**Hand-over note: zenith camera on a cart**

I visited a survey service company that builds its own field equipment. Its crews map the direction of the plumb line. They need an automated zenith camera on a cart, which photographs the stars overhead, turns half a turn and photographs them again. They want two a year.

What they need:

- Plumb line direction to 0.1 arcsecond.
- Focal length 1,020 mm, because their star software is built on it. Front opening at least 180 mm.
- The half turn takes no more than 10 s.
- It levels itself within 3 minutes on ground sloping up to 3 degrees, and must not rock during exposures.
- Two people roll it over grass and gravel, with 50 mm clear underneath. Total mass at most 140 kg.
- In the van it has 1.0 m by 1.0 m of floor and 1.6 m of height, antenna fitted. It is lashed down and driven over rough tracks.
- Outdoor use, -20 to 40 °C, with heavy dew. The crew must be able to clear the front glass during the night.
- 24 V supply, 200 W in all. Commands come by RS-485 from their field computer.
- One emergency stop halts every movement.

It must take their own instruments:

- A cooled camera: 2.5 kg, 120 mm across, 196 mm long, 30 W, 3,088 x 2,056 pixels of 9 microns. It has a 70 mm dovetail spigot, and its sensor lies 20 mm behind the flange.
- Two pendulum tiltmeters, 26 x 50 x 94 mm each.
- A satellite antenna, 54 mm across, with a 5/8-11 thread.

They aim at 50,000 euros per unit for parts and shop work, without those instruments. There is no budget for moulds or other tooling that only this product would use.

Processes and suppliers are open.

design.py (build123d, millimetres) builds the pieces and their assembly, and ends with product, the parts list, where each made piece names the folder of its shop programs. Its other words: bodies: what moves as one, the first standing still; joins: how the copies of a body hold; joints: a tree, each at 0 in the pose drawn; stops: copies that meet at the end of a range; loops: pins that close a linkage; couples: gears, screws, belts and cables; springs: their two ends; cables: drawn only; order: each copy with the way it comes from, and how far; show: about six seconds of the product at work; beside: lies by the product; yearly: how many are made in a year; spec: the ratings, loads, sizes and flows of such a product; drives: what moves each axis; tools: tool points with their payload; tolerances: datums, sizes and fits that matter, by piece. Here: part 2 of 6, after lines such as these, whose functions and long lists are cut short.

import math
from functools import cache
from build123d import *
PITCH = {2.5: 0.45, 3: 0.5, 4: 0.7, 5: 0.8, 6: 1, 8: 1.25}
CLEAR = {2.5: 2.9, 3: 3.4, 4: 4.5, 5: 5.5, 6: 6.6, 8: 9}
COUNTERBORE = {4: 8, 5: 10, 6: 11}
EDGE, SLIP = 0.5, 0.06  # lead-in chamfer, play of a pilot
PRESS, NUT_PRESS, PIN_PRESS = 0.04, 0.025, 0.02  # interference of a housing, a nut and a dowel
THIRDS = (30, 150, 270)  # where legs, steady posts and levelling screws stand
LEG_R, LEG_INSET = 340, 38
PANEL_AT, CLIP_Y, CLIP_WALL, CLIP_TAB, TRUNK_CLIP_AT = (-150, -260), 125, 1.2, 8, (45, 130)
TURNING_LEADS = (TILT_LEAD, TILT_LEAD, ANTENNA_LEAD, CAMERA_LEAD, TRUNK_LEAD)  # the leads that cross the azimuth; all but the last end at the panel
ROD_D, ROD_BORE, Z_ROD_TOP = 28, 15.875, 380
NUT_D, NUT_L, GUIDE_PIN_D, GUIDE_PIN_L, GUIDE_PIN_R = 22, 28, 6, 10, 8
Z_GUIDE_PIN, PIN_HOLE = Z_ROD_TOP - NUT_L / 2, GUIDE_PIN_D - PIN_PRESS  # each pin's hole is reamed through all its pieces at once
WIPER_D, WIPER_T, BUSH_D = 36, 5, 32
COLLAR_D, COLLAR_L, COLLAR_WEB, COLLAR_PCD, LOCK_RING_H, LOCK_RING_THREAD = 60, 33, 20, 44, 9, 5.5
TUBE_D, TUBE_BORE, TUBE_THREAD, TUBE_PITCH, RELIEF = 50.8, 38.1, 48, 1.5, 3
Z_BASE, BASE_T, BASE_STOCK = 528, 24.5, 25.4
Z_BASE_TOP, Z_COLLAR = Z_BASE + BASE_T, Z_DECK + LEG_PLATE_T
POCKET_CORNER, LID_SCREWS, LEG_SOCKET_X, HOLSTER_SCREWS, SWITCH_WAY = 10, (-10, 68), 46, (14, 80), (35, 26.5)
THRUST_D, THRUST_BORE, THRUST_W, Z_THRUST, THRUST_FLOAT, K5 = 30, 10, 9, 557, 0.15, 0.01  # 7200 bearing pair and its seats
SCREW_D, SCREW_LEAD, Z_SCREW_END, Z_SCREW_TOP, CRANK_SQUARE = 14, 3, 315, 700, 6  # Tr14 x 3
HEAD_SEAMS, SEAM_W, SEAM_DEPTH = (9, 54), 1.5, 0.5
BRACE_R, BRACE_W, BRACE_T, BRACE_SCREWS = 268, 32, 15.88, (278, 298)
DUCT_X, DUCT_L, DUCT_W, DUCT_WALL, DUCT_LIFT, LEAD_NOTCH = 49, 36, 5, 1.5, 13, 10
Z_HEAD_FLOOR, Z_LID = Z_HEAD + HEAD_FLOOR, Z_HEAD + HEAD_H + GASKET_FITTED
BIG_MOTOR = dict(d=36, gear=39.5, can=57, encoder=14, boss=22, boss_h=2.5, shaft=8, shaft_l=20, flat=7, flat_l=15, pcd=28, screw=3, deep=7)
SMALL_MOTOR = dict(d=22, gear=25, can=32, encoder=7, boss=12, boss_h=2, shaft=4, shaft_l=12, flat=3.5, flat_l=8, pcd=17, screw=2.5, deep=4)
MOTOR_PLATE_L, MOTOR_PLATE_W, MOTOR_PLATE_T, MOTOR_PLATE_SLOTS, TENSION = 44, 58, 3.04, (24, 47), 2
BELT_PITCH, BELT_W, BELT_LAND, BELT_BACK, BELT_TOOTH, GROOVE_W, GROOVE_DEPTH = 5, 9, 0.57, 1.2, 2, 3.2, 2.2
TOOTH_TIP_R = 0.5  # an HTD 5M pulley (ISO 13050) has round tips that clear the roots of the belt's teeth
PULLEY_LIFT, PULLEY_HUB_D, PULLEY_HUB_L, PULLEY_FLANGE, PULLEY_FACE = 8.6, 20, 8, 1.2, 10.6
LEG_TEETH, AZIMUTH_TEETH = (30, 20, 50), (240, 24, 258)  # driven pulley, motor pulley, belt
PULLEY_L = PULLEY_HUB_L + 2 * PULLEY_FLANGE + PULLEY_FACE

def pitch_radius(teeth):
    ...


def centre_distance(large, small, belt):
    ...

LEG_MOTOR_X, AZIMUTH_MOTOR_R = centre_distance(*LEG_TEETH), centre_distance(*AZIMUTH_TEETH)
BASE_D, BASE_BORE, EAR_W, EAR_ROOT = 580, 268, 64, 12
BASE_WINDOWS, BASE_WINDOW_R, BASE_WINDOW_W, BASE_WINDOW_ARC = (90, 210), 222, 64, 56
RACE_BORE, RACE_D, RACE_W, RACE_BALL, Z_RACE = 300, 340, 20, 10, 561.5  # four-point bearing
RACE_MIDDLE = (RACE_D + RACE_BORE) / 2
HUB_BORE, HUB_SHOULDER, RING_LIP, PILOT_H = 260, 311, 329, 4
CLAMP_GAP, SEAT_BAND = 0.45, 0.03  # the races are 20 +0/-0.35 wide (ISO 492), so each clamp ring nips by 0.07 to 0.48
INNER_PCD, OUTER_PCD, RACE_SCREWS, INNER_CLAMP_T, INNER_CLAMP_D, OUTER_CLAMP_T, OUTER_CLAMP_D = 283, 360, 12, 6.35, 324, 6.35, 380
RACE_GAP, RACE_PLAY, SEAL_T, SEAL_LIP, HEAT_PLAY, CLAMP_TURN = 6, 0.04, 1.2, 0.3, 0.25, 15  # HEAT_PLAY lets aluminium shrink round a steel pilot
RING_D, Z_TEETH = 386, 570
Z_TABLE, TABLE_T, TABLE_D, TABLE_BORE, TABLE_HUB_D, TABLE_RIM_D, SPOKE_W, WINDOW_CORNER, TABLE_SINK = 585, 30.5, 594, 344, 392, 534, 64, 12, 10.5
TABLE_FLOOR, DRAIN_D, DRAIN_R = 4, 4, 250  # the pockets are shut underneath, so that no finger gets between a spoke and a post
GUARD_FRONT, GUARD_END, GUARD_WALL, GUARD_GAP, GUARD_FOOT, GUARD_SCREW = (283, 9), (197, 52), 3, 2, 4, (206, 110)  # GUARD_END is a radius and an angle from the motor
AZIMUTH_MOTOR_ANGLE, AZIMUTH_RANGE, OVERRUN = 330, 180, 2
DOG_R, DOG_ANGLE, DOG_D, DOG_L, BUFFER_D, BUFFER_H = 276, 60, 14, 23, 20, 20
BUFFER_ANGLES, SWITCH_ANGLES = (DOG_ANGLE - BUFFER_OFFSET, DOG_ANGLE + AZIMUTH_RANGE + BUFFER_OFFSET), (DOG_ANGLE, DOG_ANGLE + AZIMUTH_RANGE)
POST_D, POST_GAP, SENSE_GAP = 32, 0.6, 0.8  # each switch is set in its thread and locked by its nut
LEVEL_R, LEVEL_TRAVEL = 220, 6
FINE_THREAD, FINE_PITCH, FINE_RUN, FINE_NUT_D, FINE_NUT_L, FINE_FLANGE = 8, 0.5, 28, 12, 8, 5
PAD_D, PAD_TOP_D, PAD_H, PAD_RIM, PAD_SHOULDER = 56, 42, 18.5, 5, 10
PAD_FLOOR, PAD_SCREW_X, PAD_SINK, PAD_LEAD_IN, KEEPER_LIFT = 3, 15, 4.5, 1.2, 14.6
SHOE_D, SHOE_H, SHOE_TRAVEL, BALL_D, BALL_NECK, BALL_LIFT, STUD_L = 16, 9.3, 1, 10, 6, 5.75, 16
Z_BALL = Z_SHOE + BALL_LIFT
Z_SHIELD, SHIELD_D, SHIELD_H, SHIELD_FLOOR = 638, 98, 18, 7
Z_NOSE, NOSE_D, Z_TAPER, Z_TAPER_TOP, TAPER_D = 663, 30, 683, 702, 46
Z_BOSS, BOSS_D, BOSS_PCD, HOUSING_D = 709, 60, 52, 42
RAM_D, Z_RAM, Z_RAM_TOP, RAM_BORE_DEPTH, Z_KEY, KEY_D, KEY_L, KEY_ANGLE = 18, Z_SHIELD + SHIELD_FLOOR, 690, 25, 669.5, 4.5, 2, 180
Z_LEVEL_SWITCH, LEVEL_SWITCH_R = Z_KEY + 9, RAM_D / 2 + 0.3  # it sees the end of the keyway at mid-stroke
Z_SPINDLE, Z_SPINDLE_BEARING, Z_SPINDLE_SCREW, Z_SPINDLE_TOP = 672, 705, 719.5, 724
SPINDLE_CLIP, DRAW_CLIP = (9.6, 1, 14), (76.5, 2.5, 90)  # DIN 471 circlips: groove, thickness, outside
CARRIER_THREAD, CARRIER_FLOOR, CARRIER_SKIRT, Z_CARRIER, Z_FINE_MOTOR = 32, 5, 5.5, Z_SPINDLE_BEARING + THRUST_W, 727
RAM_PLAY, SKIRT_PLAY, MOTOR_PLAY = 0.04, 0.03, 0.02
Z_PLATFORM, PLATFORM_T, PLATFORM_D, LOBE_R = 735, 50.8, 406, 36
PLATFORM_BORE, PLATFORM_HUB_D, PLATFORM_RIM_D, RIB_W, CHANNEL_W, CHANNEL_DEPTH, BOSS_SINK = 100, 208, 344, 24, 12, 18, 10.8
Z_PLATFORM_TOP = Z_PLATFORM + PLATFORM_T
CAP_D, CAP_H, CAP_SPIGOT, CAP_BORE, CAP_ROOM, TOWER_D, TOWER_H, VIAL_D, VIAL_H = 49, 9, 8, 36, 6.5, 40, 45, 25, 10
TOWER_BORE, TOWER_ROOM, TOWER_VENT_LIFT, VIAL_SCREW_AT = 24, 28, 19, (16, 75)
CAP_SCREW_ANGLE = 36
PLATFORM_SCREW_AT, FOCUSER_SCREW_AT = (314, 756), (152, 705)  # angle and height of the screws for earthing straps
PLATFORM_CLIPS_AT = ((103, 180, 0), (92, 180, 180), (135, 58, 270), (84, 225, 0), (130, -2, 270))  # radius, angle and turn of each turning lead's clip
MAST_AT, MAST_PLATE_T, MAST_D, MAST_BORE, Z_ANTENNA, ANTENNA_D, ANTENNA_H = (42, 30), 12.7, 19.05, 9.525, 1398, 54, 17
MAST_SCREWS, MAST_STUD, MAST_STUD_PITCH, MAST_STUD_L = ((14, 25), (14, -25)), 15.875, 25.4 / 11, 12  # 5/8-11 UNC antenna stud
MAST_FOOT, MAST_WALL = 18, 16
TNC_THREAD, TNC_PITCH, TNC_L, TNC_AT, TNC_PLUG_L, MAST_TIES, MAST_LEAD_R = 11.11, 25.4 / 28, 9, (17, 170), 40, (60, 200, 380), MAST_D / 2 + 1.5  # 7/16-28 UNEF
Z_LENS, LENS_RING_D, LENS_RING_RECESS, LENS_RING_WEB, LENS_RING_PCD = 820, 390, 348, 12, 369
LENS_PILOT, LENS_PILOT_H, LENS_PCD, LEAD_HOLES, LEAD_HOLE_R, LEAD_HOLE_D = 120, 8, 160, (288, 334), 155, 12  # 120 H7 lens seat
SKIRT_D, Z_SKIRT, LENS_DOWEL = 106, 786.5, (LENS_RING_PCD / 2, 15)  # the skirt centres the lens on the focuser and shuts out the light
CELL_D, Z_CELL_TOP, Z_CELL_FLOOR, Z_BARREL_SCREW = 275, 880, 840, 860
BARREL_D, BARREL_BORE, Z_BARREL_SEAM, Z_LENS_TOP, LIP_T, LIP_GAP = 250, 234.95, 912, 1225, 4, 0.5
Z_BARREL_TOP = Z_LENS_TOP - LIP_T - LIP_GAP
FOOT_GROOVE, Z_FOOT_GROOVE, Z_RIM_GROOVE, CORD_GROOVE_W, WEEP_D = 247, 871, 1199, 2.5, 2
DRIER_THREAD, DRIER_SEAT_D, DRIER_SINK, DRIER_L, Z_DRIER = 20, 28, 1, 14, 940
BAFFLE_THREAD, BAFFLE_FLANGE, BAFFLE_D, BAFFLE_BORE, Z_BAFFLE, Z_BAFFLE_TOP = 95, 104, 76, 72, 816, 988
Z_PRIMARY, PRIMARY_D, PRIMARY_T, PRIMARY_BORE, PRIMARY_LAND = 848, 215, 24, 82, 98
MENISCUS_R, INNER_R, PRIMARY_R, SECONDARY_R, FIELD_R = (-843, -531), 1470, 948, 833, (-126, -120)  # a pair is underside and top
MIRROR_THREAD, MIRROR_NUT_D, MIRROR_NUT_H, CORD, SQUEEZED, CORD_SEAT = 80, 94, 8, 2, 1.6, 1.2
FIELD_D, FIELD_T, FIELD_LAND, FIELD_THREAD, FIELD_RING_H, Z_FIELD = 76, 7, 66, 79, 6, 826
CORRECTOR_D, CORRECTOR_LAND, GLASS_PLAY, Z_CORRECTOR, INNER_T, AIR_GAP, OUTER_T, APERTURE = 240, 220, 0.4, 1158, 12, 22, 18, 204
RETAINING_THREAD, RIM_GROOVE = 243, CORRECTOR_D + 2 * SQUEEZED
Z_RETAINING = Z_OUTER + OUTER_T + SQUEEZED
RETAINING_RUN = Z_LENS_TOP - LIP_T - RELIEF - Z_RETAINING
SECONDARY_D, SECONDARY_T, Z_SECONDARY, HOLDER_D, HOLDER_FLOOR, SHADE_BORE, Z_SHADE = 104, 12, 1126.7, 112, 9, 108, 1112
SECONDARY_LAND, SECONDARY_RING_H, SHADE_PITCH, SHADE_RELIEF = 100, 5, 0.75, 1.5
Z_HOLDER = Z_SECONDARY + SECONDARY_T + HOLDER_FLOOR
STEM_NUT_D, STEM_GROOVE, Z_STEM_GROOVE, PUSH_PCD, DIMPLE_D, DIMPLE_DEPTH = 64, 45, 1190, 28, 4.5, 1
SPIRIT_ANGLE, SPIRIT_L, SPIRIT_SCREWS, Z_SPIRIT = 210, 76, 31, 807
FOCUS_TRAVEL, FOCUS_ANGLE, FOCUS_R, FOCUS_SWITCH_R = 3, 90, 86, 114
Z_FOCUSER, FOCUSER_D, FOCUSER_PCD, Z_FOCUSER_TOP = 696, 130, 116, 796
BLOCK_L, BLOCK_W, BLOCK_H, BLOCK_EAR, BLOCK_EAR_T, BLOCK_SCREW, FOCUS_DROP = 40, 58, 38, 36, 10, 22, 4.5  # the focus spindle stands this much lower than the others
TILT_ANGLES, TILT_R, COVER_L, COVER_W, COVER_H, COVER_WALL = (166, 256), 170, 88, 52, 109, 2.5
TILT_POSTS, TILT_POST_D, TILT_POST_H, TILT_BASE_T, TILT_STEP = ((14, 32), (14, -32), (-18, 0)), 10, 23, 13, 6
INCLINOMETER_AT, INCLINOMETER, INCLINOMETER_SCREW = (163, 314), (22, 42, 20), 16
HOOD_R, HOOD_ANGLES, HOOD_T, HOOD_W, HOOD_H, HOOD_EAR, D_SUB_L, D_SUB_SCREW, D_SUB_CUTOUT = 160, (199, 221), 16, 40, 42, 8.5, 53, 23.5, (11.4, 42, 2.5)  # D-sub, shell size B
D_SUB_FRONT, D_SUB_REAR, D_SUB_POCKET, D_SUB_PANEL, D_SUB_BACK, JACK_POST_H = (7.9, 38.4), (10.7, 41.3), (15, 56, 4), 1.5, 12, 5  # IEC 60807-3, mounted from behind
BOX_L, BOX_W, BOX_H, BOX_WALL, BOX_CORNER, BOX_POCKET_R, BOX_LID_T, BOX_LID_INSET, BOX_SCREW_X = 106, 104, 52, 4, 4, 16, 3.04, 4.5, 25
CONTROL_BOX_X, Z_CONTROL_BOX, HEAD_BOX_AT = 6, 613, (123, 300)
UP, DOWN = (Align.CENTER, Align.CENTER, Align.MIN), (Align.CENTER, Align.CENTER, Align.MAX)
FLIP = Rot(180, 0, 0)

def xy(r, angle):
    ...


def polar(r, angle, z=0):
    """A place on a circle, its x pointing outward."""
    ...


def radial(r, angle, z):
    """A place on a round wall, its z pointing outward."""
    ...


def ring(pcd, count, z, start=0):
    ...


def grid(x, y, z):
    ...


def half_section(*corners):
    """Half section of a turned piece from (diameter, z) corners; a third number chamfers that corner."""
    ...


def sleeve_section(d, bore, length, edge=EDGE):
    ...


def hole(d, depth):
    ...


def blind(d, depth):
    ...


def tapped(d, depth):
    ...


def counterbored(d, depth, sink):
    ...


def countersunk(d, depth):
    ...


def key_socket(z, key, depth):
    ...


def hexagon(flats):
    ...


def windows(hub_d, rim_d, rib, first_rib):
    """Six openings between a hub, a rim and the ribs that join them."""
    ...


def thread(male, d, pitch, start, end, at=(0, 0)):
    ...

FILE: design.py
def make_motor_plate():
    with BuildPart() as part:
        with BuildSketch():
            RectangleRounded(MOTOR_PLATE_L, MOTOR_PLATE_W, POCKET_CORNER)
            Circle(BIG_MOTOR["boss"] / 2 + 0.1, mode=Mode.SUBTRACT)
            with PolarLocations(BIG_MOTOR["pcd"] / 2, 4, 45):
                Circle(CLEAR[3] / 2, mode=Mode.SUBTRACT)
            with GridLocations(*MOTOR_PLATE_SLOTS, 2, 2):
                SlotCenterToCenter(TENSION, CLEAR[4] + 0.5, mode=Mode.SUBTRACT)
            with Locations((0, -MOTOR_PLATE_W / 2)):  # way for the motor's lead
                SlotOverall(MOTOR_PLATE_W - BIG_MOTOR["d"], LEAD_NOTCH, rotation=90, mode=Mode.SUBTRACT)
        extrude(amount=MOTOR_PLATE_T)
    return part.part


Z_LEG_PULLEY = Z_HEAD_FLOOR + PULLEY_LIFT


def make_lead_screw():
    seat, top = Z_LEG_PULLEY + PULLEY_L - Z_THRUST, Z_SCREW_TOP - Z_THRUST
    with BuildPart() as part:
        revolve(half_section((0, Z_SCREW_END - Z_THRUST), (SCREW_D, Z_SCREW_END - Z_THRUST, 1.5), (SCREW_D, 0), (THRUST_BORE, 0), (THRUST_BORE, seat + 8, EDGE),
                             (8, seat + 8), (8, top), (0, top)), Axis.Z)
        with Locations((THRUST_BORE - 1, 0, seat - PULLEY_L - 1)):  # flat for the pulley
            Box(THRUST_BORE, THRUST_BORE, top, align=UP, mode=Mode.SUBTRACT)
        with Locations(*ring(CRANK_SQUARE + 4, 4, top)):
            Box(4, 8, 14, align=DOWN, mode=Mode.SUBTRACT)
    return part.part


def make_lead_nut():
    with BuildPart() as part:
        revolve(sleeve_section(NUT_D, SCREW_D + 0.1, NUT_L), Axis.Z)
        with Locations(radial(NUT_D / 2, 90, NUT_L / 2)):
            hole(PIN_HOLE, NUT_D)
    return part.part


def bought_ring(d, bore, length, edge=0.3):
    with BuildPart() as part:
        revolve(sleeve_section(d, bore, length, edge), Axis.Z)
    return part.part


def make_rod_wiper():
    with BuildPart() as part:
        revolve(half_section((ROD_D + 1.6, 0), (WIPER_D, 0), (WIPER_D, WIPER_T), (ROD_D + 3, WIPER_T), (ROD_D, 1)), Axis.Z)
    return part.part


# ================================================================ motors, pulleys and belts
def gear_motor(m):
    """Planetary gearbox, motor and encoder; the front face lies on z = 0."""
    with BuildPart() as part:
        back = m["gear"] + m["can"]
        revolve(half_section((m["shaft"] + 0.1, m["boss_h"]), (m["boss"], m["boss_h"]), (m["boss"], 0), (m["d"], 0, 0.4), (m["d"], -m["gear"]), (m["d"] - 0.4, -m["gear"]),
                             (m["d"] - 0.4, -back, 0.8), (0.9 * m["d"], -back), (0.9 * m["d"], -back - m["encoder"], 0.8), (0, -back - m["encoder"]), (0, -m["deep"]), (m["shaft"] + 0.1, -m["deep"])), Axis.Z)
        with Locations(*ring(m["pcd"], 4, 0, 45)):
            hole(m["screw"], m["deep"])
    return part.part


def motor_shaft(m):
    with BuildPart() as part:
        revolve(half_section((0, -m["deep"]), (m["shaft"], -m["deep"]), (m["shaft"], m["shaft_l"], 0.3), (0, m["shaft_l"])), Axis.Z)
        with Locations((m["flat"], 0, m["shaft_l"])):
            Box(m["shaft"], m["shaft"], m["flat_l"], align=DOWN, mode=Mode.SUBTRACT)
    return part.part


def motor_threads(m):
    return [thread(False, m["screw"], PITCH[m["screw"]], 0, -m["deep"], xy(m["pcd"] / 2, a)) for a in (45, 135, 225, 315)]


def tooth_grooves(teeth):
    with BuildSketch() as sketch:
        with PolarLocations(pitch_radius(teeth) - BELT_LAND, teeth):
            SlotOverall(2 * GROOVE_DEPTH, GROOVE_W)
    return sketch.sketch


def pulley(teeth, bore, flat=None):
    """Pulley with a hub. A motor's has a set screw, and two flanges that guide the belt; the screw's has a flat in its bore and no flange, so that the belt slips on."""
    d, rim = 2 * (pitch_radius(teeth) - BELT_LAND), 0 if flat else PULLEY_FLANGE
    with BuildPart() as part:
        revolve(half_section((bore, 0), (PULLEY_HUB_D, 0), (PULLEY_HUB_D, PULLEY_HUB_L), (d, PULLEY_HUB_L), (d, PULLEY_L), (bore, PULLEY_L)), Axis.Z)
        extrude(Pos(0, 0, PULLEY_HUB_L + rim) * tooth_grooves(teeth), amount=PULLEY_L - PULLEY_HUB_L - 2 * rim, mode=Mode.SUBTRACT)
        if flat:
            with Locations((flat + 1, 0, 0)):
                Box(2, 0.7 * bore, PULLEY_L, align=UP)
        else:
            for z in (PULLEY_HUB_L, PULLEY_L - rim):
                revolve(half_section((bore, z), (d + 5, z), (d + 5, z + rim), (bore, z + rim)), Axis.Z)
            with Locations(radial(PULLEY_HUB_D / 2, 0, PULLEY_HUB_L / 2)):
                hole(4, PULLEY_HUB_D / 2)
    return part.part


def belt(large, small, teeth):
    """The large pulley turns about the origin, the small one lies along +x."""
    r1, r2, c = pitch_radius(large), pitch_radius(small), centre_distance(large, small, teeth)
    a = math.asin((r1 - r2) / c)
    wrap, run = r1 * (math.pi / 2 + a), c * math.cos(a)

    def along(s, out):
        if s < wrap:
            return -(r1 + out) * math.cos(s / r1), (r1 + out) * math.sin(s / r1)
        if s < wrap + run:
            return (r1 + out) * math.sin(a) + (s - wrap) * math.cos(a), (r1 + out) * math.cos(a) - (s - wrap) * math.sin(a)
        turn = math.pi / 2 - a - (s - wrap - run) / r2
        return c + (r2 + out) * math.cos(turn), (r2 + out) * math.sin(turn)

    flanks = ((-1.5, 0), (-0.7, BELT_TOOTH), (0.7, BELT_TOOTH), (1.5, 0))
    half = [along(k * BELT_PITCH + u, -BELT_LAND - depth) for k in range(teeth // 2 + 1) for u, depth in flanks][2:-2]
    (x1, y1), (x2, y2) = along(wrap, BELT_BACK), along(wrap + run, BELT_BACK)
    with BuildPart() as part:
        with BuildSketch():
            with BuildLine():
                Line((x1, y1), (x2, y2))
                ThreePointArc((x2, y2), (c + r2 + BELT_BACK, 0), (x2, -y2))
                Line((x2, -y2), (x1, -y1))
                ThreePointArc((x1, -y1), (-r1 - BELT_BACK, 0), (x1, y1))
            make_face()
            Polygon(*[(x, -y) for x, y in half], *half[::-1], align=None, mode=Mode.SUBTRACT)
        extrude(amount=BELT_W / 2, both=True)
    return part.part


# ================================================================ azimuth
AZIMUTH_MOTOR = polar(AZIMUTH_MOTOR_R, AZIMUTH_MOTOR_ANGLE)
GUARD, GUARD_SCREWS = polar(0, AZIMUTH_MOTOR_ANGLE), [Pos(GUARD_SCREW[0], s * GUARD_SCREW[1]) for s in (-1, 1)]


def make_base_plate():
    with BuildPart() as part:
        with BuildSketch() as outline:
            Circle(BASE_D / 2)
            with PolarLocations(LEG_R / 2, 3, THIRDS[0]):
                SlotCenterToCenter(LEG_R, EAR_W)
            fillet([v for v in outline.vertices() if abs(math.hypot(v.X, v.Y) - BASE_D / 2) < 0.01 and abs(v.Y) > 1], EAR_ROOT)
            Circle(BASE_BORE / 2, mode=Mode.SUBTRACT)
            for a in BASE_WINDOWS:
                SlotArc(Edge.make_circle(BASE_WINDOW_R, start_angle=a - BASE_WINDOW_ARC / 2, end_angle=a + BASE_WINDOW_ARC / 2), BASE_WINDOW_W, mode=Mode.SUBTRACT)
        extrude(amount=BASE_T)
        with Locations(*ring(2 * LEG_R, 3, BASE_T, THIRDS[0])):
            hole(BUSH_D, BASE_T)
            with Locations(*ring(COLLAR_PCD, 4, 0, 45)):
                hole(CLEAR[5], BASE_T)
        with Locations(*ring(INNER_PCD, RACE_SCREWS, BASE_T)):
            tapped(5, 12.5)
        with Locations(AZIMUTH_MOTOR * Pos(0, 0, BASE_T)):
            hole(BIG_MOTOR["d"] + 6, BASE_T)
            with Locations(*grid(*MOTOR_PLATE_SLOTS, 0)):
                tapped(4, 9)
        with Locations(*[GUARD * screw * Pos(0, 0, BASE_T) for screw in GUARD_SCREWS]):
            tapped(4, 9)
        with Locations(*ring(2 * LEVEL_R, 3, BASE_T, THIRDS[0]), *[polar(DOG_R, a, BASE_T) for a in BUFFER_ANGLES]):
            tapped(6, 13)
        with Locations(*[polar(DOG_R, a, BASE_T) for a in SWITCH_ANGLES]):
            hole(8, BASE_T)  # M8 x 1
        with Locations(*[polar(r, a) * FLIP for a in THIRDS for r in BRACE_SCREWS]):
            tapped(5, 11)
    return part.part


def make_bearing_hub():
    """Of the bearing's own kind of steel, like the pulley ring, so that the fits hold from -20 to 40 C."""
    seat, h = Z_RACE - Z_BASE_TOP, Z_RACE + RACE_W - CLAMP_GAP - Z_BASE_TOP
    with BuildPart() as part:
        revolve(half_section((HUB_BORE, -PILOT_H, EDGE), (BASE_BORE - HEAT_PLAY, -PILOT_H, EDGE), (BASE_BORE - HEAT_PLAY, 0), (HUB_SHOULDER, 0), (HUB_SHOULDER, seat),
                             (RACE_BORE - 1, seat), (RACE_BORE - 1, seat + RELIEF), (RACE_BORE - RACE_PLAY, seat + RELIEF), (RACE_BORE - RACE_PLAY, h, 1), (HUB_BORE, h, 1)), Axis.Z)
        with Locations(*ring(INNER_PCD, RACE_SCREWS, h)):
            hole(CLEAR[5], h)
    return part.part


def make_inner_clamp_ring():
    """It reaches out over the bearing's seal, and keeps the drip off it."""
    with BuildPart() as part:
        with BuildSketch():
            Circle(INNER_CLAMP_D / 2)
            Circle(HUB_BORE / 2 + 1, mode=Mode.SUBTRACT)
            with PolarLocations(INNER_PCD / 2, RACE_SCREWS):
                Circle(CLEAR[5] / 2, mode=Mode.SUBTRACT)
        extrude(amount=INNER_CLAMP_T)
    return part.part


def make_outer_clamp_ring():
    with BuildPart() as part:
        with BuildSketch():
            Circle(OUTER_CLAMP_D / 2)
            Circle(RING_LIP / 2, mode=Mode.SUBTRACT)
        extrude(amount=OUTER_CLAMP_T)
        with Locations(*ring(OUTER_PCD, RACE_SCREWS, OUTER_CLAMP_T, CLAMP_TURN)):
            countersunk(4, OUTER_CLAMP_T)
    return part.part


RING_FIXINGS = ring(OUTER_PCD, 4, Z_TABLE - Z_RACE, CLAMP_TURN / 2)


def toothed_disc(teeth):
    """The outline of an HTD 5M pulley: one groove between two round tips, repeated."""
    r = pitch_radius(teeth) - BELT_LAND
    with BuildSketch() as sector:
        Circle(r)
        Polygon((0, 0), xy(2 * r, -180 / teeth), xy(2 * r, 180 / teeth), align=None, mode=Mode.INTERSECT)
        with Locations((r, 0)):
            SlotOverall(2 * GROOVE_DEPTH, GROOVE_W, mode=Mode.SUBTRACT)
        fillet(sector.vertices().group_by(Axis.X)[-1], TOOTH_TIP_R)
    with BuildSketch() as sketch:
        with BuildLine():
            with PolarLocations(0, teeth):
                add(sector.edges().filter_by(lambda edge: edge.length < r / 2))
        make_face()
    return sketch.sketch


def make_pulley_ring():
    """Holds the bearing's outer ring and carries the azimuth belt."""
    d, step, h, seat, pilot = 2 * (pitch_radius(AZIMUTH_TEETH[0]) - BELT_LAND), Z_TEETH - Z_RACE, Z_TABLE - Z_RACE, RACE_D + RACE_PLAY, TABLE_BORE - HEAT_PLAY
    with BuildPart() as part:
        revolve(half_section((seat, CLAMP_GAP, 1), (RING_D, CLAMP_GAP, EDGE), (RING_D, step), (OUTER_PCD, step), (OUTER_PCD, h), (pilot, h),
                             (pilot, h + PILOT_H, EDGE), (RING_LIP, h + PILOT_H, EDGE), (RING_LIP, RACE_W),
                             (seat + 1, RACE_W), (seat + 1, RACE_W - RELIEF), (seat, RACE_W - RELIEF)), Axis.Z)
        with BuildSketch(Plane.XY.offset(step)):
            add(toothed_disc(AZIMUTH_TEETH[0]))
            Circle(OUTER_PCD / 2, mode=Mode.SUBTRACT)
        extrude(amount=h - step)
        with Locations(*ring(OUTER_PCD, RACE_SCREWS, h)):
            tapped(5, 12)
        with Locations(*[p * FLIP for p in ring(OUTER_PCD, RACE_SCREWS, CLAMP_GAP, CLAMP_TURN)]):
            tapped(4, 8)
        with Locations(*RING_FIXINGS):  # they hold it while its teeth are cut
            hole(CLEAR[6], h)
    return part.part


def race(d, bore):
    with BuildPart() as part:
        revolve(sleeve_section(d, bore, RACE_W, 0.8), Axis.Z)
        with Locations((0, 0, RACE_W / 2)):
            Torus(RACE_MIDDLE / 2, RACE_BALL * 0.52, mode=Mode.SUBTRACT)
    return part.part


def make_race_balls():
    with BuildPart() as part:
        revolve(half_section((RACE_MIDDLE - 3.5, 8), (RACE_MIDDLE + 3.5, 8), (RACE_MIDDLE + 3.5, 16), (RACE_MIDDLE - 3.5, 16)), Axis.Z)
        with Locations(*ring(RACE_MIDDLE, 40, RACE_W / 2, 4.5)):
            Sphere(RACE_BALL / 2)
    return part.part


def make_turntable():
    with BuildPart() as part:
        with BuildSketch():
            Circle(TABLE_D / 2)
            Circle(TABLE_BORE / 2, mode=Mode.SUBTRACT)
        extrude(amount=TABLE_T)
        extrude(Pos(0, 0, TABLE_FLOOR) * windows(TABLE_HUB_D, TABLE_RIM_D, SPOKE_W, THIRDS[0]), amount=TABLE_T, mode=Mode.SUBTRACT)
        with Locations(*ring(2 * DRAIN_R, 6, TABLE_FLOOR)):
            hole(DRAIN_D, TABLE_FLOOR)
        with Locations(*ring(OUTER_PCD, RACE_SCREWS, TABLE_T)):
            counterbored(5, TABLE_T, TABLE_SINK)
        with Locations(*[p * Pos(s * PAD_SCREW_X, 0) for p in ring(2 * LEVEL_R, 3, TABLE_T, THIRDS[0]) for s in (-1, 1)]):
            tapped(4, 13)
        with Locations(polar(DOG_R, DOG_ANGLE, TABLE_T)):
            counterbored(6, TABLE_T, TABLE_SINK)
    return part.part


def make_belt_guard():
    """A fence round the azimuth motor's pulley and both runs of the belt, from the base plate up to the turntable; the motor lies along +x."""
    (r1, a1), (r2, a2), (x, y) = GUARD_FRONT, GUARD_END, GUARD_SCREW
    with BuildPart() as part:
        with BuildSketch():
            with BuildLine():
                for out in (0, GUARD_WALL):
                    ThreePointArc(xy(r1 + out, -a1), (r1 + out, 0), xy(r1 + out, a1))
                for s in (-1, 1):
                    Polyline(xy(r1, s * a1), xy(r2, s * a2), xy(r2 + GUARD_WALL, s * a2), xy(r1 + GUARD_WALL, s * a1))
            make_face()
        extrude(amount=Z_TABLE - GUARD_GAP - Z_BASE_TOP)
        with BuildSketch():
            for s in (-1, 1):
                with Locations(Pos(x, s * y, 0) * Rot(0, 0, s * a2) * Pos(-4, 0)):
                    RectangleRounded(22, 16, 3)
                with Locations((x, s * y)):
                    Circle(CLEAR[4] / 2, mode=Mode.SUBTRACT)
        extrude(amount=GUARD_FOOT)
    return part.part


def make_steady_post():
    h = Z_TABLE - POST_GAP - Z_BASE_TOP
    with BuildPart() as part:
        revolve(half_section((CLEAR[6], 0), (POST_D, 0, EDGE), (POST_D, h, 2), (COUNTERBORE[6], h), (COUNTERBORE[6], 20), (CLEAR[6], 20)), Axis.Z)
    return part.part


def make_stop_dog():
    with BuildPart() as part:
        revolve(half_section((0, -DOG_L), (DOG_D, -DOG_L, EDGE), (DOG_D, 0, EDGE), (0, 0)), Axis.Z)
        tapped(6, 11.5)
    return part.part


def make_rubber_buffer():
    with BuildPart() as part:
        revolve(half_section((0, -10), (6, -10, EDGE), (6, 0), (BUFFER_D, 0), (BUFFER_D, BUFFER_H, 2), (0, BUFFER_H)), Axis.Z)
    return part.part


def proximity_switch(d, length):
    """Its sensing face lies on z = 0, the threaded body above it."""
    with BuildPart() as part:
        revolve(half_section((0, 0), (d, 0, 0.3), (d, length, 0.3), (0, length)), Axis.Z)
    return part.part


# ================================================================ levelling
KEEPERS = [radial(PAD_TOP_D / 2, a, KEEPER_LIFT) for a in (90, 270)]


def make_levelling_pad():
    """The shoe drops into its slot from above; the tips of two screws then stand over it and keep it in."""
    with BuildPart() as part:
        revolve(half_section((0, 0), (PAD_D, 0, EDGE), (PAD_D, PAD_RIM), (PAD_TOP_D, PAD_SHOULDER), (PAD_TOP_D, PAD_H, EDGE), (0, PAD_H)), Axis.Z)
        with BuildSketch(Plane.XY.offset(PAD_FLOOR)):  # radial slot
            SlotCenterToCenter(2 * SHOE_TRAVEL, SHOE_D + 0.1)
        extrude(amount=PAD_H, mode=Mode.SUBTRACT)
        chamfer(part.faces().sort_by(Axis.Z)[-1].inner_wires()[0].edges(), PAD_LEAD_IN)
        with Locations((PAD_SCREW_X, 0, PAD_H), (-PAD_SCREW_X, 0, PAD_H)):
            counterbored(4, PAD_H, PAD_SINK)
        with Locations(*KEEPERS):
            hole(4, PAD_TOP_D / 2)
    return part.part


def make_pad_shoe():
    with BuildPart() as part:
        revolve(half_section((0, 0), (SHOE_D, 0, EDGE), (SHOE_D, SHOE_H, EDGE), (0, SHOE_H)), Axis.Z)
        with Locations((0, 0, BALL_LIFT)):
            Sphere((BALL_D + SLIP) / 2, mode=Mode.SUBTRACT)
    return part.part


def make_ball_stud():
    face = Z_SHIELD - Z_BALL
    with BuildPart() as part:
        Sphere(BALL_D / 2)
        Cylinder(BALL_NECK / 2, face + STUD_L, align=UP)
        extrude(Pos(0, 0, face) * hexagon(11), amount=-4)
    return part.part


def make_dew_shield():
    with BuildPart() as part:
        revolve(half_section((CLEAR[6], 0), (SHIELD_D, 0, 1), (SHIELD_D, SHIELD_H, 1), (RAM_D, SHIELD_H, EDGE), (RAM_D, SHIELD_FLOOR), (CLEAR[6], SHIELD_FLOOR)), Axis.Z)
    return part.part


def make_levelling_ram():
    d, h = RAM_D - RAM_PLAY, Z_RAM_TOP - Z_RAM
    with BuildPart() as part:
        revolve(half_section((0, 0), (d, 0, EDGE), (d, h, EDGE), (FINE_NUT_D, h, EDGE), (FINE_NUT_D, h - FINE_NUT_L - 0.5), (0, h - FINE_NUT_L - 0.5)), Axis.Z)
        with Locations((0, 0, h)):
            blind(FINE_THREAD + 1, RAM_BORE_DEPTH)
        with Locations(FLIP):
            tapped(6, 10.5)
        with BuildSketch(Plane.YZ.offset(RAM_D / 2 - KEY_L - 0.3)):  # keyway, whose ends stop the stroke
            with Locations((0, Z_KEY - Z_RAM)):
                SlotCenterToCenter(2 * LEVEL_TRAVEL, KEY_D + 0.1, rotation=90)
        extrude(amount=RAM_D, mode=Mode.SUBTRACT)
    return part.part


def make_key_screw():
    wall = (NOSE_D - RAM_D) / 2
    with BuildPart() as part:
        revolve(half_section((0, -wall - KEY_L), (KEY_D, -wall - KEY_L), (KEY_D, 0.4 - wall), (6, 0.4 - wall), (6, 0), (8, 0), (8, 3.1, 0.6), (0, 3.1)), Axis.Z)
        key_socket(3.1, 3, 2)
    return part.part


def make_fine_nut():
    with BuildPart() as part:
        revolve(half_section((FINE_THREAD, -FINE_FLANGE), (FINE_NUT_D + 5, -FINE_FLANGE, EDGE), (FINE_NUT_D + 5, 0), (FINE_NUT_D + NUT_PRESS, 0),
                             (FINE_NUT_D + NUT_PRESS, FINE_NUT_L, EDGE), (FINE_THREAD, FINE_NUT_L)), Axis.Z)
    return part.part


def make_fine_spindle():
    """M8 x 0.5 at its tip; its bearing sits between a collar and a circlip, and the motor's shaft goes into its head."""
    collar, clip, h, seat = Z_SPINDLE_BEARING - Z_SPINDLE, Z_CARRIER - Z_SPINDLE, Z_SPINDLE_TOP - Z_SPINDLE, THRUST_BORE + K5
    groove, top = SPINDLE_CLIP[0], clip + SPINDLE_CLIP[1] + 0.1
    with BuildPart() as part:
        revolve(half_section((0, 0), (FINE_THREAD, 0, EDGE), (FINE_THREAD, FINE_RUN), (FINE_THREAD - 1, FINE_RUN), (FINE_THREAD - 1, FINE_RUN + 2), (14, FINE_RUN + 2), (14, collar),
                             (seat, collar), (seat, clip), (groove, clip), (groove, top), (seat, top), (seat, h, EDGE), (0, h)), Axis.Z)
        with Locations((0, 0, h)):
            blind(SMALL_MOTOR["shaft"], 10)
        with Locations(radial(6, 0, Z_SPINDLE_SCREW - Z_SPINDLE)):
            hole(3, 6)
    return part.part


def make_screw_housing():
    taper, wide, boss, top, seat, run = (z - Z_NOSE for z in (Z_TAPER, Z_TAPER_TOP, Z_BOSS, Z_PLATFORM + PILOT_H, Z_SPINDLE_BEARING, Z_CARRIER + CARRIER_SKIRT))
    with BuildPart() as part:
        revolve(half_section((RAM_D, 0, EDGE), (NOSE_D, 0, EDGE), (NOSE_D, taper), (TAPER_D, wide), (TAPER_D, boss), (HOUSING_D, boss), (HOUSING_D, top, 1), (CARRIER_THREAD, top),
                             (CARRIER_THREAD, run), (CARRIER_THREAD + 0.4, run), (CARRIER_THREAD + 0.4, run - 2), (THRUST_D, run - 2), (THRUST_D, seat), (RAM_D, seat)), Axis.Z)
        with Locations(radial(NOSE_D / 2, KEY_ANGLE, Z_KEY - Z_NOSE)):
            hole(6, NOSE_D / 2)
        with Locations(radial(NOSE_D / 2, KEY_ANGLE, Z_LEVEL_SWITCH - Z_NOSE)):
            hole(5, NOSE_D / 2)  # M5 x 0.5
    return part.part


def make_screw_boss():
    with BuildPart() as part:
        revolve(sleeve_section(BOSS_D, HOUSING_D - PRESS, Z_PLATFORM - Z_BOSS), Axis.Z)
        with Locations(*ring(BOSS_PCD, 3, Z_PLATFORM - Z_BOSS)):
            tapped(4, 12)
    return part.part


CARRIER_H = Z_PLATFORM + PILOT_H - Z_CARRIER


def make_motor_carrier():
    """Screws down on the spindle's bearing. Its skirt fits the bearing's seat and its pilot the motor's boss, so the two shafts are in line."""
    pocket, pilot, face = SMALL_MOTOR["d"] + 0.4, SMALL_MOTOR["boss"] + MOTOR_PLAY, Z_FINE_MOTOR - Z_CARRIER
    with BuildPart() as part:
        revolve(half_section((pocket, 0), (THRUST_D - SKIRT_PLAY, 0, EDGE), (THRUST_D - SKIRT_PLAY, CARRIER_SKIRT), (CARRIER_THREAD, CARRIER_SKIRT + 1),
                             (CARRIER_THREAD, CARRIER_H, EDGE), (pocket, CARRIER_H), (pocket, face), (pilot, face), (pilot, face - CARRIER_FLOOR), (pocket, face - CARRIER_FLOOR)), Axis.Z)
        with Locations(*ring(SMALL_MOTOR["pcd"], 4, face, 45)):
            hole(2.7, CARRIER_FLOOR)
        with Locations(*ring((pocket + THRUST_D) / 2, 2, CARRIER_H)):  # for a pin spanner
            blind(2, 4)
        with Locations(radial(CARRIER_THREAD / 2, 0, Z_SPINDLE_SCREW - Z_CARRIER)):  # way in for the set screw
            hole(CLEAR[3], CARRIER_THREAD / 2)
    return part.part


LEVELS = [polar(LEVEL_R, a) for a in THIRDS]
HEAD_BOX = polar(*HEAD_BOX_AT, Z_PLATFORM) * FLIP
FOCUS = polar(FOCUS_R, FOCUS_ANGLE)
PLATFORM_CLIPS = [polar(r, angle, Z_PLATFORM) * FLIP * Rot(0, 0, turn) for r, angle, turn in PLATFORM_CLIPS_AT]
PLATFORM_CLIP_SCREWS = [clip * Pos(d / 2 + CLIP_TAB, 0) for clip, d in zip(PLATFORM_CLIPS, TURNING_LEADS)]
EARTH_SCREWS = [radial(PLATFORM_D / 2, *PLATFORM_SCREW_AT), radial(FOCUSER_D / 2, *FOCUSER_SCREW_AT)]
TOWER_VENT, VIAL_SCREW = radial(TOWER_D / 2, 90, TOWER_VENT_LIFT), polar(*VIAL_SCREW_AT, TOWER_H)
CAP_SCREWS = [level * radial(LOBE_R, CAP_SCREW_ANGLE, Z_PLATFORM_TOP - CAP_SPIGOT / 2) for level in LEVELS[1:]]


def make_platform():
    with BuildPart() as part:
        with BuildSketch():
            Circle(PLATFORM_D / 2)
            turn = math.degrees(math.acos((PLATFORM_D / 2 - LOBE_R) / LEVEL_R))  # where the flanks touch ring and lobe
            (x1, y1), (x2, y2) = xy(PLATFORM_D / 2, turn), xy(LOBE_R, turn)
            with PolarLocations(0, 3, THIRDS[0]):
                Polygon((x1, -y1), (LEVEL_R + x2, -y2), (LEVEL_R + x2, y2), (x1, y1), align=None)
                with Locations((LEVEL_R, 0)):
                    Circle(LOBE_R)
            Circle(PLATFORM_BORE / 2, mode=Mode.SUBTRACT)
        extrude(amount=PLATFORM_T)
        extrude(windows(PLATFORM_HUB_D, PLATFORM_RIM_D, RIB_W, 0), amount=PLATFORM_T, mode=Mode.SUBTRACT)
        with Locations((0, 0, PLATFORM_T)):
            with Locations(*LEVELS):
                hole(HOUSING_D + SLIP, PLATFORM_T)
                with Locations(((PLATFORM_RIM_D / 2 - LEVEL_R) / 2 - 3, 0)):  # channel for the motor's lead
                    Box(LEVEL_R - PLATFORM_RIM_D / 2, CHANNEL_W, CHANNEL_DEPTH, align=DOWN, mode=Mode.SUBTRACT)
                with Locations(*ring(BOSS_PCD, 3, 0)):
                    counterbored(4, PLATFORM_T, BOSS_SINK)
            with Locations(*ring(LENS_RING_PCD, 6, 0)):
                tapped(6, 14)
            with Locations(*[LEVELS[0] * Pos(*p) for p in MAST_SCREWS]):
                tapped(5, 10)
            with Locations(*ring(FOCUSER_PCD, 4, 0, 45)):
                hole(CLEAR[5], PLATFORM_T)
            with Locations(FOCUS):
                hole(SMALL_MOTOR["d"] + 4, PLATFORM_T)
            with Locations(polar(*LENS_DOWEL)):
                blind(5 - PIN_PRESS, 11)
        for place, d in ((Pos(), PLATFORM_BORE), *[(level, HOUSING_D + SLIP) for level in LEVELS]):  # lead-ins
            with Locations(place):
                Cone(d / 2 + 1, d / 2, 1, align=UP, mode=Mode.SUBTRACT)
        with Locations(*[Pos(0, 0, -Z_PLATFORM) * screw for screw in PLATFORM_CLIP_SCREWS]):
            tapped(3, 8)
        with Locations(Pos(0, 0, -Z_PLATFORM) * EARTH_SCREWS[0]):
            tapped(6, 12)
        with Locations(*[FOCUS * Pos(0, s * BLOCK_SCREW) * FLIP for s in (-1, 1)], *[Pos(0, 0, -Z_PLATFORM) * HEAD_BOX * Pos(s * BOX_SCREW_X, 0) for s in (-1, 1)]):
            tapped(4, 9)
        with Locations(*[Pos(0, 0, -Z_PLATFORM) * screw for screw in CAP_SCREWS]):
            hole(4, LOBE_R - CAP_BORE / 2)
    return part.part

def lobe_cap(*top):
    """A cap over a levelling motor; a set screw in the lobe holds its spigot."""
    with BuildPart() as part:
        revolve(half_section((CAP_BORE, -CAP_SPIGOT), (HOUSING_D, -CAP_SPIGOT, EDGE), (HOUSING_D, 0), (CAP_D, 0), *top, (0, CAP_ROOM), (CAP_BORE, CAP_ROOM)), Axis.Z)
    return part.part


def make_motor_cap():
    return lobe_cap((CAP_D, CAP_H, 1.5), (0, CAP_H))


def make_level_tower():
    with BuildPart() as part:
        add(lobe_cap((CAP_D, CAP_H, 1.5), (TOWER_D, CAP_H), (TOWER_D, TOWER_H, EDGE), (VIAL_D + 0.2, TOWER_H), (VIAL_D + 0.2, TOWER_H - VIAL_H), (0, TOWER_H - VIAL_H)))
        with Locations(FLIP):
            hole(TOWER_BORE, TOWER_ROOM)
        with Locations(TOWER_VENT):
            hole(12, TOWER_D / 2)  # M12 x 1.5
        with Locations(VIAL_SCREW):
            tapped(3, 7)
    return part.part


def make_tower_vent():
    with BuildPart() as part:
        revolve(half_section((0, -8), (12, -8, EDGE), (12, 6), (16, 6), (16, 14, 1.5), (0, 14)), Axis.Z)
        extrude(hexagon(15), amount=4)
    return part.part


def make_vial_screw():
    with BuildPart() as part:
        revolve(half_section((0, -6), (3, -6, 0.3), (3, 0), (9, 0), (9, 2), (6, 2), (6, 6), (8, 6), (8, 10, EDGE), (0, 10)), Axis.Z)
    return part.part


def make_circular_level():
    with BuildPart() as part:
        revolve(half_section((0, 0), (VIAL_D, 0, EDGE), (VIAL_D, VIAL_H, 0.3), (0, VIAL_H)), Axis.Z)
    return part.part


def make_mast_plate():
    with BuildPart() as part:
        with BuildSketch() as outline:
            Polygon((-CAP_D / 2, -22), (0, -LOBE_R + 2), (26, -LOBE_R + 2), (MAST_AT[0] + MAST_WALL, MAST_AT[1] - 6), (MAST_AT[0] + MAST_WALL, MAST_AT[1] + MAST_WALL),
                    (10, MAST_AT[1] + MAST_WALL), (-CAP_D / 2, 22), align=None)
            fillet(outline.vertices(), 10)
        extrude(amount=MAST_PLATE_T)
        with Locations(FLIP):
            hole(CAP_BORE, CAP_ROOM)
        with Locations(*[(x, y, MAST_PLATE_T) for x, y in MAST_SCREWS]):
            hole(CLEAR[5], MAST_PLATE_T)
        with Locations((*MAST_AT, MAST_PLATE_T)):
            hole(MAST_FOOT, MAST_PLATE_T)
        with Locations(Pos(*MAST_AT) * radial(MAST_WALL, 90, MAST_PLATE_T / 2)):
            hole(5, MAST_WALL)
    return part.part


MAST_L = Z_ANTENNA - Z_PLATFORM_TOP - MAST_PLATE_T


def make_mast():
    stud = [(MAST_D, 0), (MAST_STUD - 3, 0), (MAST_STUD - 3, 4), (MAST_STUD, 4), (MAST_STUD, MAST_STUD_L, 1.5), (MAST_BORE, MAST_STUD_L)]
    with BuildPart() as part:
        revolve(half_section((MAST_BORE, -MAST_STUD_L), (MAST_FOOT - SLIP, -MAST_STUD_L, EDGE), (MAST_FOOT - SLIP, 0), (MAST_D, 0), *[(c[0], MAST_L + c[1], *c[2:]) for c in stud]), Axis.Z)
    return part.part


def make_antenna():
    with BuildPart() as part:
        revolve(half_section((MAST_STUD, 0), (ANTENNA_D - 4, 0), (ANTENNA_D, 2), (ANTENNA_D, 5), (ANTENNA_D - 6, 6), (ANTENNA_D - 10, ANTENNA_H - 1, 3), (20, ANTENNA_H),
                             (0, ANTENNA_H), (0, MAST_STUD_L + 1), (MAST_STUD, MAST_STUD_L + 1)), Axis.Z)
        with Locations(xy(*TNC_AT)):
            Cylinder(TNC_THREAD / 2, TNC_L, align=DOWN)
    return part.part


def make_antenna_plug():
    """TNC plug; it hangs from the origin."""
    with BuildPart() as part:
        revolve(half_section((0, -TNC_L), (TNC_THREAD, -TNC_L), (TNC_THREAD, -2), (14, -2, EDGE), (14, -16, EDGE), (11, -16), (11, -26), (7, -30), (5, -TNC_PLUG_L), (0, -TNC_PLUG_L)), Axis.Z)
    return part.part


def make_mast_tie():
    """Round the mast, whose axis is z, and the antenna's lead, which lies on +x."""
    turn = math.degrees(math.acos((MAST_D / 2 - 1.5) / MAST_LEAD_R))
    with BuildPart() as part:
        for grow, mode in ((0.8, Mode.ADD), (0, Mode.SUBTRACT)):
            (x1, y1), (x2, y2) = xy(MAST_D / 2 + grow, turn), xy(1.5 + grow, turn)
            with BuildSketch():
                Circle(MAST_D / 2 + grow)
                Polygon((x1, -y1), (MAST_LEAD_R + x2, -y2), (MAST_LEAD_R + x2, y2), (x1, y1), align=None)
                with Locations((MAST_LEAD_R, 0)):
                    Circle(1.5 + grow)
            extrude(amount=3.6, mode=mode)
        with Locations((-MAST_D / 2 - 2.4, 0, 1.8)):
            Box(4, 5, 5)
    return part.part


# ================================================================ lens
TILTS = [polar(TILT_R, a) for a in TILT_ANGLES]
INCLINE = polar(*INCLINOMETER_AT)
HOODS, HOOD_SCREWS = [polar(HOOD_R, a) for a in HOOD_ANGLES], [Pos(0, s * D_SUB_SCREW) for s in (-1, 1)]
SPIRIT = radial(LENS_RING_D / 2, SPIRIT_ANGLE, Z_SPIRIT)


def make_lens_ring():
    h = Z_LENS - Z_PLATFORM_TOP
    with BuildPart() as part:
        revolve(half_section((LENS_RING_RECESS, 0, EDGE), (LENS_RING_D, 0, EDGE), (LENS_RING_D, h, 1), (LENS_PILOT, h, EDGE), (LENS_PILOT, h - LENS_RING_WEB), (LENS_RING_RECESS, h - LENS_RING_WEB)), Axis.Z)
        with Locations((0, 0, h)):
            with Locations(*ring(LENS_RING_PCD, 6, 0)):
                counterbored(6, h, h - 24)
            with Locations(*ring(LENS_PCD, 6, 0)):
                hole(CLEAR[6], LENS_RING_WEB)
            with Locations(*LEAD_WAYS):
                hole(LEAD_HOLE_D, LENS_RING_WEB)  # M12 x 1.5
            with Locations(*[t * Pos(*p) for t in TILTS for p in TILT_POSTS[:2]]):
                tapped(4, 11)
            with Locations(*[t * Pos(*TILT_POSTS[2]) for t in TILTS], *[INCLINE * Pos(0, s * INCLINOMETER_SCREW) for s in (-1, 1)]):
                hole(4, LENS_RING_WEB)
            with Locations(*[hood * screw for hood in HOODS for screw in HOOD_SCREWS]):
                hole(3.2, LENS_RING_WEB)
        for size, top in ((D_SUB_CUTOUT, h), (D_SUB_POCKET, h - D_SUB_PANEL)):  # the tiltmeters' sockets sit in pockets, behind a thin panel
            with BuildSketch():
                with Locations(*HOODS):
                    RectangleRounded(*size)
            extrude(amount=top, mode=Mode.SUBTRACT)
        with Locations(polar(*LENS_DOWEL) * FLIP):
            blind(5.2, 11)
        with Locations(*[Pos(0, 0, -Z_PLATFORM_TOP) * SPIRIT * Pos(0, s * SPIRIT_SCREWS) for s in (-1, 1)]):
            tapped(3, 10)
    return part.part


def make_rear_cell():
    """Its rim slopes outward to shed the barrel's run-off, and has a long lead-in for the barrel's O-ring."""
    skirt, floor, h = Z_SKIRT - Z_LENS, Z_CELL_FLOOR - Z_LENS, Z_CELL_TOP - Z_LENS
    with BuildPart() as part:
        revolve(half_section((BAFFLE_THREAD, -LENS_PILOT_H), (PLATFORM_BORE - SLIP, -LENS_PILOT_H), (PLATFORM_BORE - SLIP, skirt, 1), (SKIRT_D, skirt, EDGE), (SKIRT_D, -LENS_PILOT_H),
                             (LENS_PILOT - SLIP, -LENS_PILOT_H, EDGE), (LENS_PILOT - SLIP, 0), (CELL_D, 0, EDGE), (CELL_D, h - 2), (BARREL_D + 6, h),
                             (BARREL_D + 2, h), (BARREL_D + 2 * SLIP, h - 3), (BARREL_D + 2 * SLIP, floor), (BAFFLE_THREAD, floor)), Axis.Z)
        with Locations(*[p * FLIP for p in ring(LENS_PCD, 6, 0)]):
            tapped(6, 11)
        with Locations(*[radial(CELL_D / 2, a, Z_BARREL_SCREW - Z_LENS) for a in range(30, 360, 60)]):
            hole(5, (CELL_D - BARREL_D) / 2 + 1)
    return part.part


DRIER = radial(BARREL_D / 2 - DRIER_SINK, 0, Z_DRIER)


def make_barrel():
    """One O-ring seals it on the outer corrector's rim and one in the rear cell; it breathes through a drying cartridge."""
    seat, run, h = (z - Z_CELL_FLOOR for z in (Z_CORRECTOR, Z_RETAINING, Z_BARREL_TOP))
    with BuildPart() as part:
        revolve(half_section((BARREL_BORE, 0), (BARREL_D, 0, 1), (BARREL_D, h, 1), (RETAINING_THREAD, h), (RETAINING_THREAD, run - 1), (RETAINING_THREAD + 0.6, run - 1),
                             (RETAINING_THREAD + 0.6, run - 1 - RELIEF), (CORRECTOR_D + GLASS_PLAY, run - 1 - RELIEF), (CORRECTOR_D + GLASS_PLAY, seat), (BARREL_BORE, seat)), Axis.Z)
        for d, bore, z, width in ((RIM_GROOVE, CORRECTOR_D, Z_RIM_GROOVE, CORD_GROOVE_W), (BARREL_D, FOOT_GROOVE, Z_FOOT_GROOVE, CORD_GROOVE_W), (BARREL_D, BARREL_D - 2 * SEAM_DEPTH, Z_BARREL_SEAM, SEAM_W)):
            low = z - Z_CELL_FLOOR
            revolve(half_section((bore, low), (d, low), (d, low + width), (bore, low + width)), Axis.Z, mode=Mode.SUBTRACT)
        with Locations(*[radial(BARREL_D / 2, a, Z_BARREL_SCREW - Z_CELL_FLOOR) for a in range(30, 360, 60)]):
            blind(5.2, 4)
        with Locations(radial(BARREL_D / 2, 0, run - RELIEF)):  # drains the thread's relief, outside the seal
            hole(WEEP_D, (BARREL_D - BARREL_BORE) / 2)
        with Locations(Pos(0, 0, -Z_CELL_FLOOR) * DRIER):
            hole(DRIER_THREAD, DRIER_L)  # M20 x 1.5
            Cylinder(DRIER_SEAT_D / 2, DRIER_SINK, align=UP, mode=Mode.SUBTRACT)
    return part.part


def make_drying_cartridge():
    with BuildPart() as part:
        revolve(half_section((0, -DRIER_L), (17, -DRIER_L, EDGE), (17, -8), (DRIER_THREAD, -8, EDGE), (DRIER_THREAD, 0), (26, 0), (26, 3), (20, 3), (20, 22, 1), (0, 22)), Axis.Z)
        extrude(hexagon(22), amount=10)
    return part.part


Z_MIRROR_NUT = Z_PRIMARY + PRIMARY_T + SQUEEZED - CORD_SEAT


def make_baffle():
    flange, seat, field, top = (z - Z_BAFFLE for z in (Z_CELL_FLOOR, Z_PRIMARY, Z_FIELD, Z_BAFFLE_TOP))
    land, seat_d, lens_d = seat + PRIMARY_T - 2, PRIMARY_BORE - GLASS_PLAY / 2, FIELD_D + GLASS_PLAY / 2
    with BuildPart() as part:
        revolve(half_section((FIELD_THREAD, 0), (BAFFLE_THREAD, 0, 1), (BAFFLE_THREAD, flange - RELIEF), (BAFFLE_THREAD - 2.4, flange - RELIEF), (BAFFLE_THREAD - 2.4, flange),
                             (BAFFLE_FLANGE, flange), (BAFFLE_FLANGE, seat), (seat_d, seat), (seat_d, land), (MIRROR_THREAD - 1.6, land), (MIRROR_THREAD - 1.6, land + 2),
                             (MIRROR_THREAD, land + 2), (MIRROR_THREAD, land + 14, 0.8), (BAFFLE_D, land + 14), (BAFFLE_D, top, EDGE), (BAFFLE_BORE, top),
                             (BAFFLE_BORE, field + FIELD_T), (lens_d, field + FIELD_T), (lens_d, field + 2.5), (FIELD_THREAD + 0.4, field + 2.5), (FIELD_THREAD + 0.4, field + 0.5), (FIELD_THREAD, field + 0.5)), Axis.Z)
    return part.part


def lock_ring(d, bore, h, pin, seat=None):
    """A threaded ring with two holes for a pin spanner; an O-ring may lie in a seat under it."""
    foot = [(bore, CORD_SEAT), (seat, CORD_SEAT), (seat, 0)] if seat else [(bore, 0, EDGE)]
    with BuildPart() as part:
        revolve(half_section(*foot, (d, 0, EDGE), (d, h, EDGE), (bore, h, EDGE)), Axis.Z)
        with Locations(*ring((d + bore) / 2, 2, h)):
            blind(pin, h / 2)
    return part.part


def make_mirror_nut():
    return lock_ring(MIRROR_NUT_D, MIRROR_THREAD, MIRROR_NUT_H, 3, PRIMARY_BORE + 3 + 2 * CORD + 0.2)


def make_field_lens_ring():
    return lock_ring(FIELD_THREAD, BAFFLE_BORE - 3, FIELD_RING_H, 2)


def make_retaining_ring():
    """Its lip roofs the thread and the barrel's rim, so that dew runs off outside."""
    h, neck = Z_LENS_TOP - Z_RETAINING, RETAINING_THREAD - 2.4
    with BuildPart() as part:
        revolve(half_section((APERTURE, 0, EDGE), (RETAINING_THREAD, 0, 1), (RETAINING_THREAD, RETAINING_RUN), (neck, RETAINING_RUN), (neck, h - LIP_T),
                             (BARREL_D, h - LIP_T), (BARREL_D, h, 1), (APERTURE, h, EDGE)), Axis.Z)
        with Locations(*ring((RETAINING_THREAD + APERTURE) / 2, 2, h)):  # for a pin spanner
            blind(5, 6)
    return part.part


def make_corrector_spacer():
    with BuildPart() as part:
        revolve(sleeve_section(CORRECTOR_D, CORRECTOR_D - 12, AIR_GAP), Axis.Z)
    return part.part


def sag(r, d):
    return r - math.copysign(math.sqrt(r * r - d * d / 4), r) if r else 0


SECONDARY_RIM = round(SECONDARY_T - sag(SECONDARY_R, SECONDARY_LAND), 2)
Z_SECONDARY_LAND = Z_HOLDER - HOLDER_FLOOR - SECONDARY_RIM
Z_SECONDARY_RING = Z_SECONDARY_LAND - SQUEEZED + CORD_SEAT


def make_secondary_holder():
    """The mirror's cell and shade; its back lies on z = 0. One screw pulls it against three that push, to tilt it and to set the mirrors' spacing.
    The mirror's rim lies on a narrow land, right behind the O-ring that presses it, and is free all round."""
    low, edge, seat, floor = Z_SHADE - Z_HOLDER, Z_SECONDARY_RING - Z_HOLDER, SECONDARY_D + GLASS_PLAY, EDGE - HOLDER_FLOOR
    with BuildPart() as part:
        revolve(half_section((SHADE_BORE, low), (HOLDER_D, low, EDGE), (HOLDER_D, 0, EDGE), (5, 0), (5, floor), (SECONDARY_LAND, floor), (SECONDARY_LAND, -HOLDER_FLOOR), (seat, -HOLDER_FLOOR),
                             (seat, edge, 0.3), (SHADE_BORE + 0.4, edge), (SHADE_BORE + 0.4, edge - SHADE_RELIEF), (SHADE_BORE, edge - SHADE_RELIEF)), Axis.Z)
        with Locations(*ring(PUSH_PCD, 3, 0)):
            blind(DIMPLE_D, DIMPLE_DEPTH)
    return part.part


def make_secondary_ring():
    """Screwed home on the holder's shoulder, it squeezes its O-ring by a fifth."""
    return lock_ring(SHADE_BORE, SECONDARY_LAND, SECONDARY_RING_H, 1.5, SECONDARY_LAND + 2 * CORD + GLASS_PLAY)


def glass(d, t, land, *radii, bore=0, bevel=0.3):
    """A lens with a flat land round its rim; a side of positive radius bulges up, and 0 is flat."""
    with BuildPart() as part:
        with BuildSketch(Plane.XZ):
            with BuildLine():
                Polyline((land / 2, 0), (d / 2 - bevel, 0), (d / 2, bevel), (d / 2, t), (land / 2, t))
                for z, r in zip((0, t), radii):
                    TangentArc((0, z + sag(r, land)), (land / 2, z), tangent=(1, 0)) if r else Line((0, z), (land / 2, z))
                Line((0, sag(radii[0], land)), (0, t + sag(radii[1], land)))
            make_face()
            if bore:
                Rectangle(bore, d, mode=Mode.SUBTRACT)
        revolve(axis=Axis.Z)
    return part.part
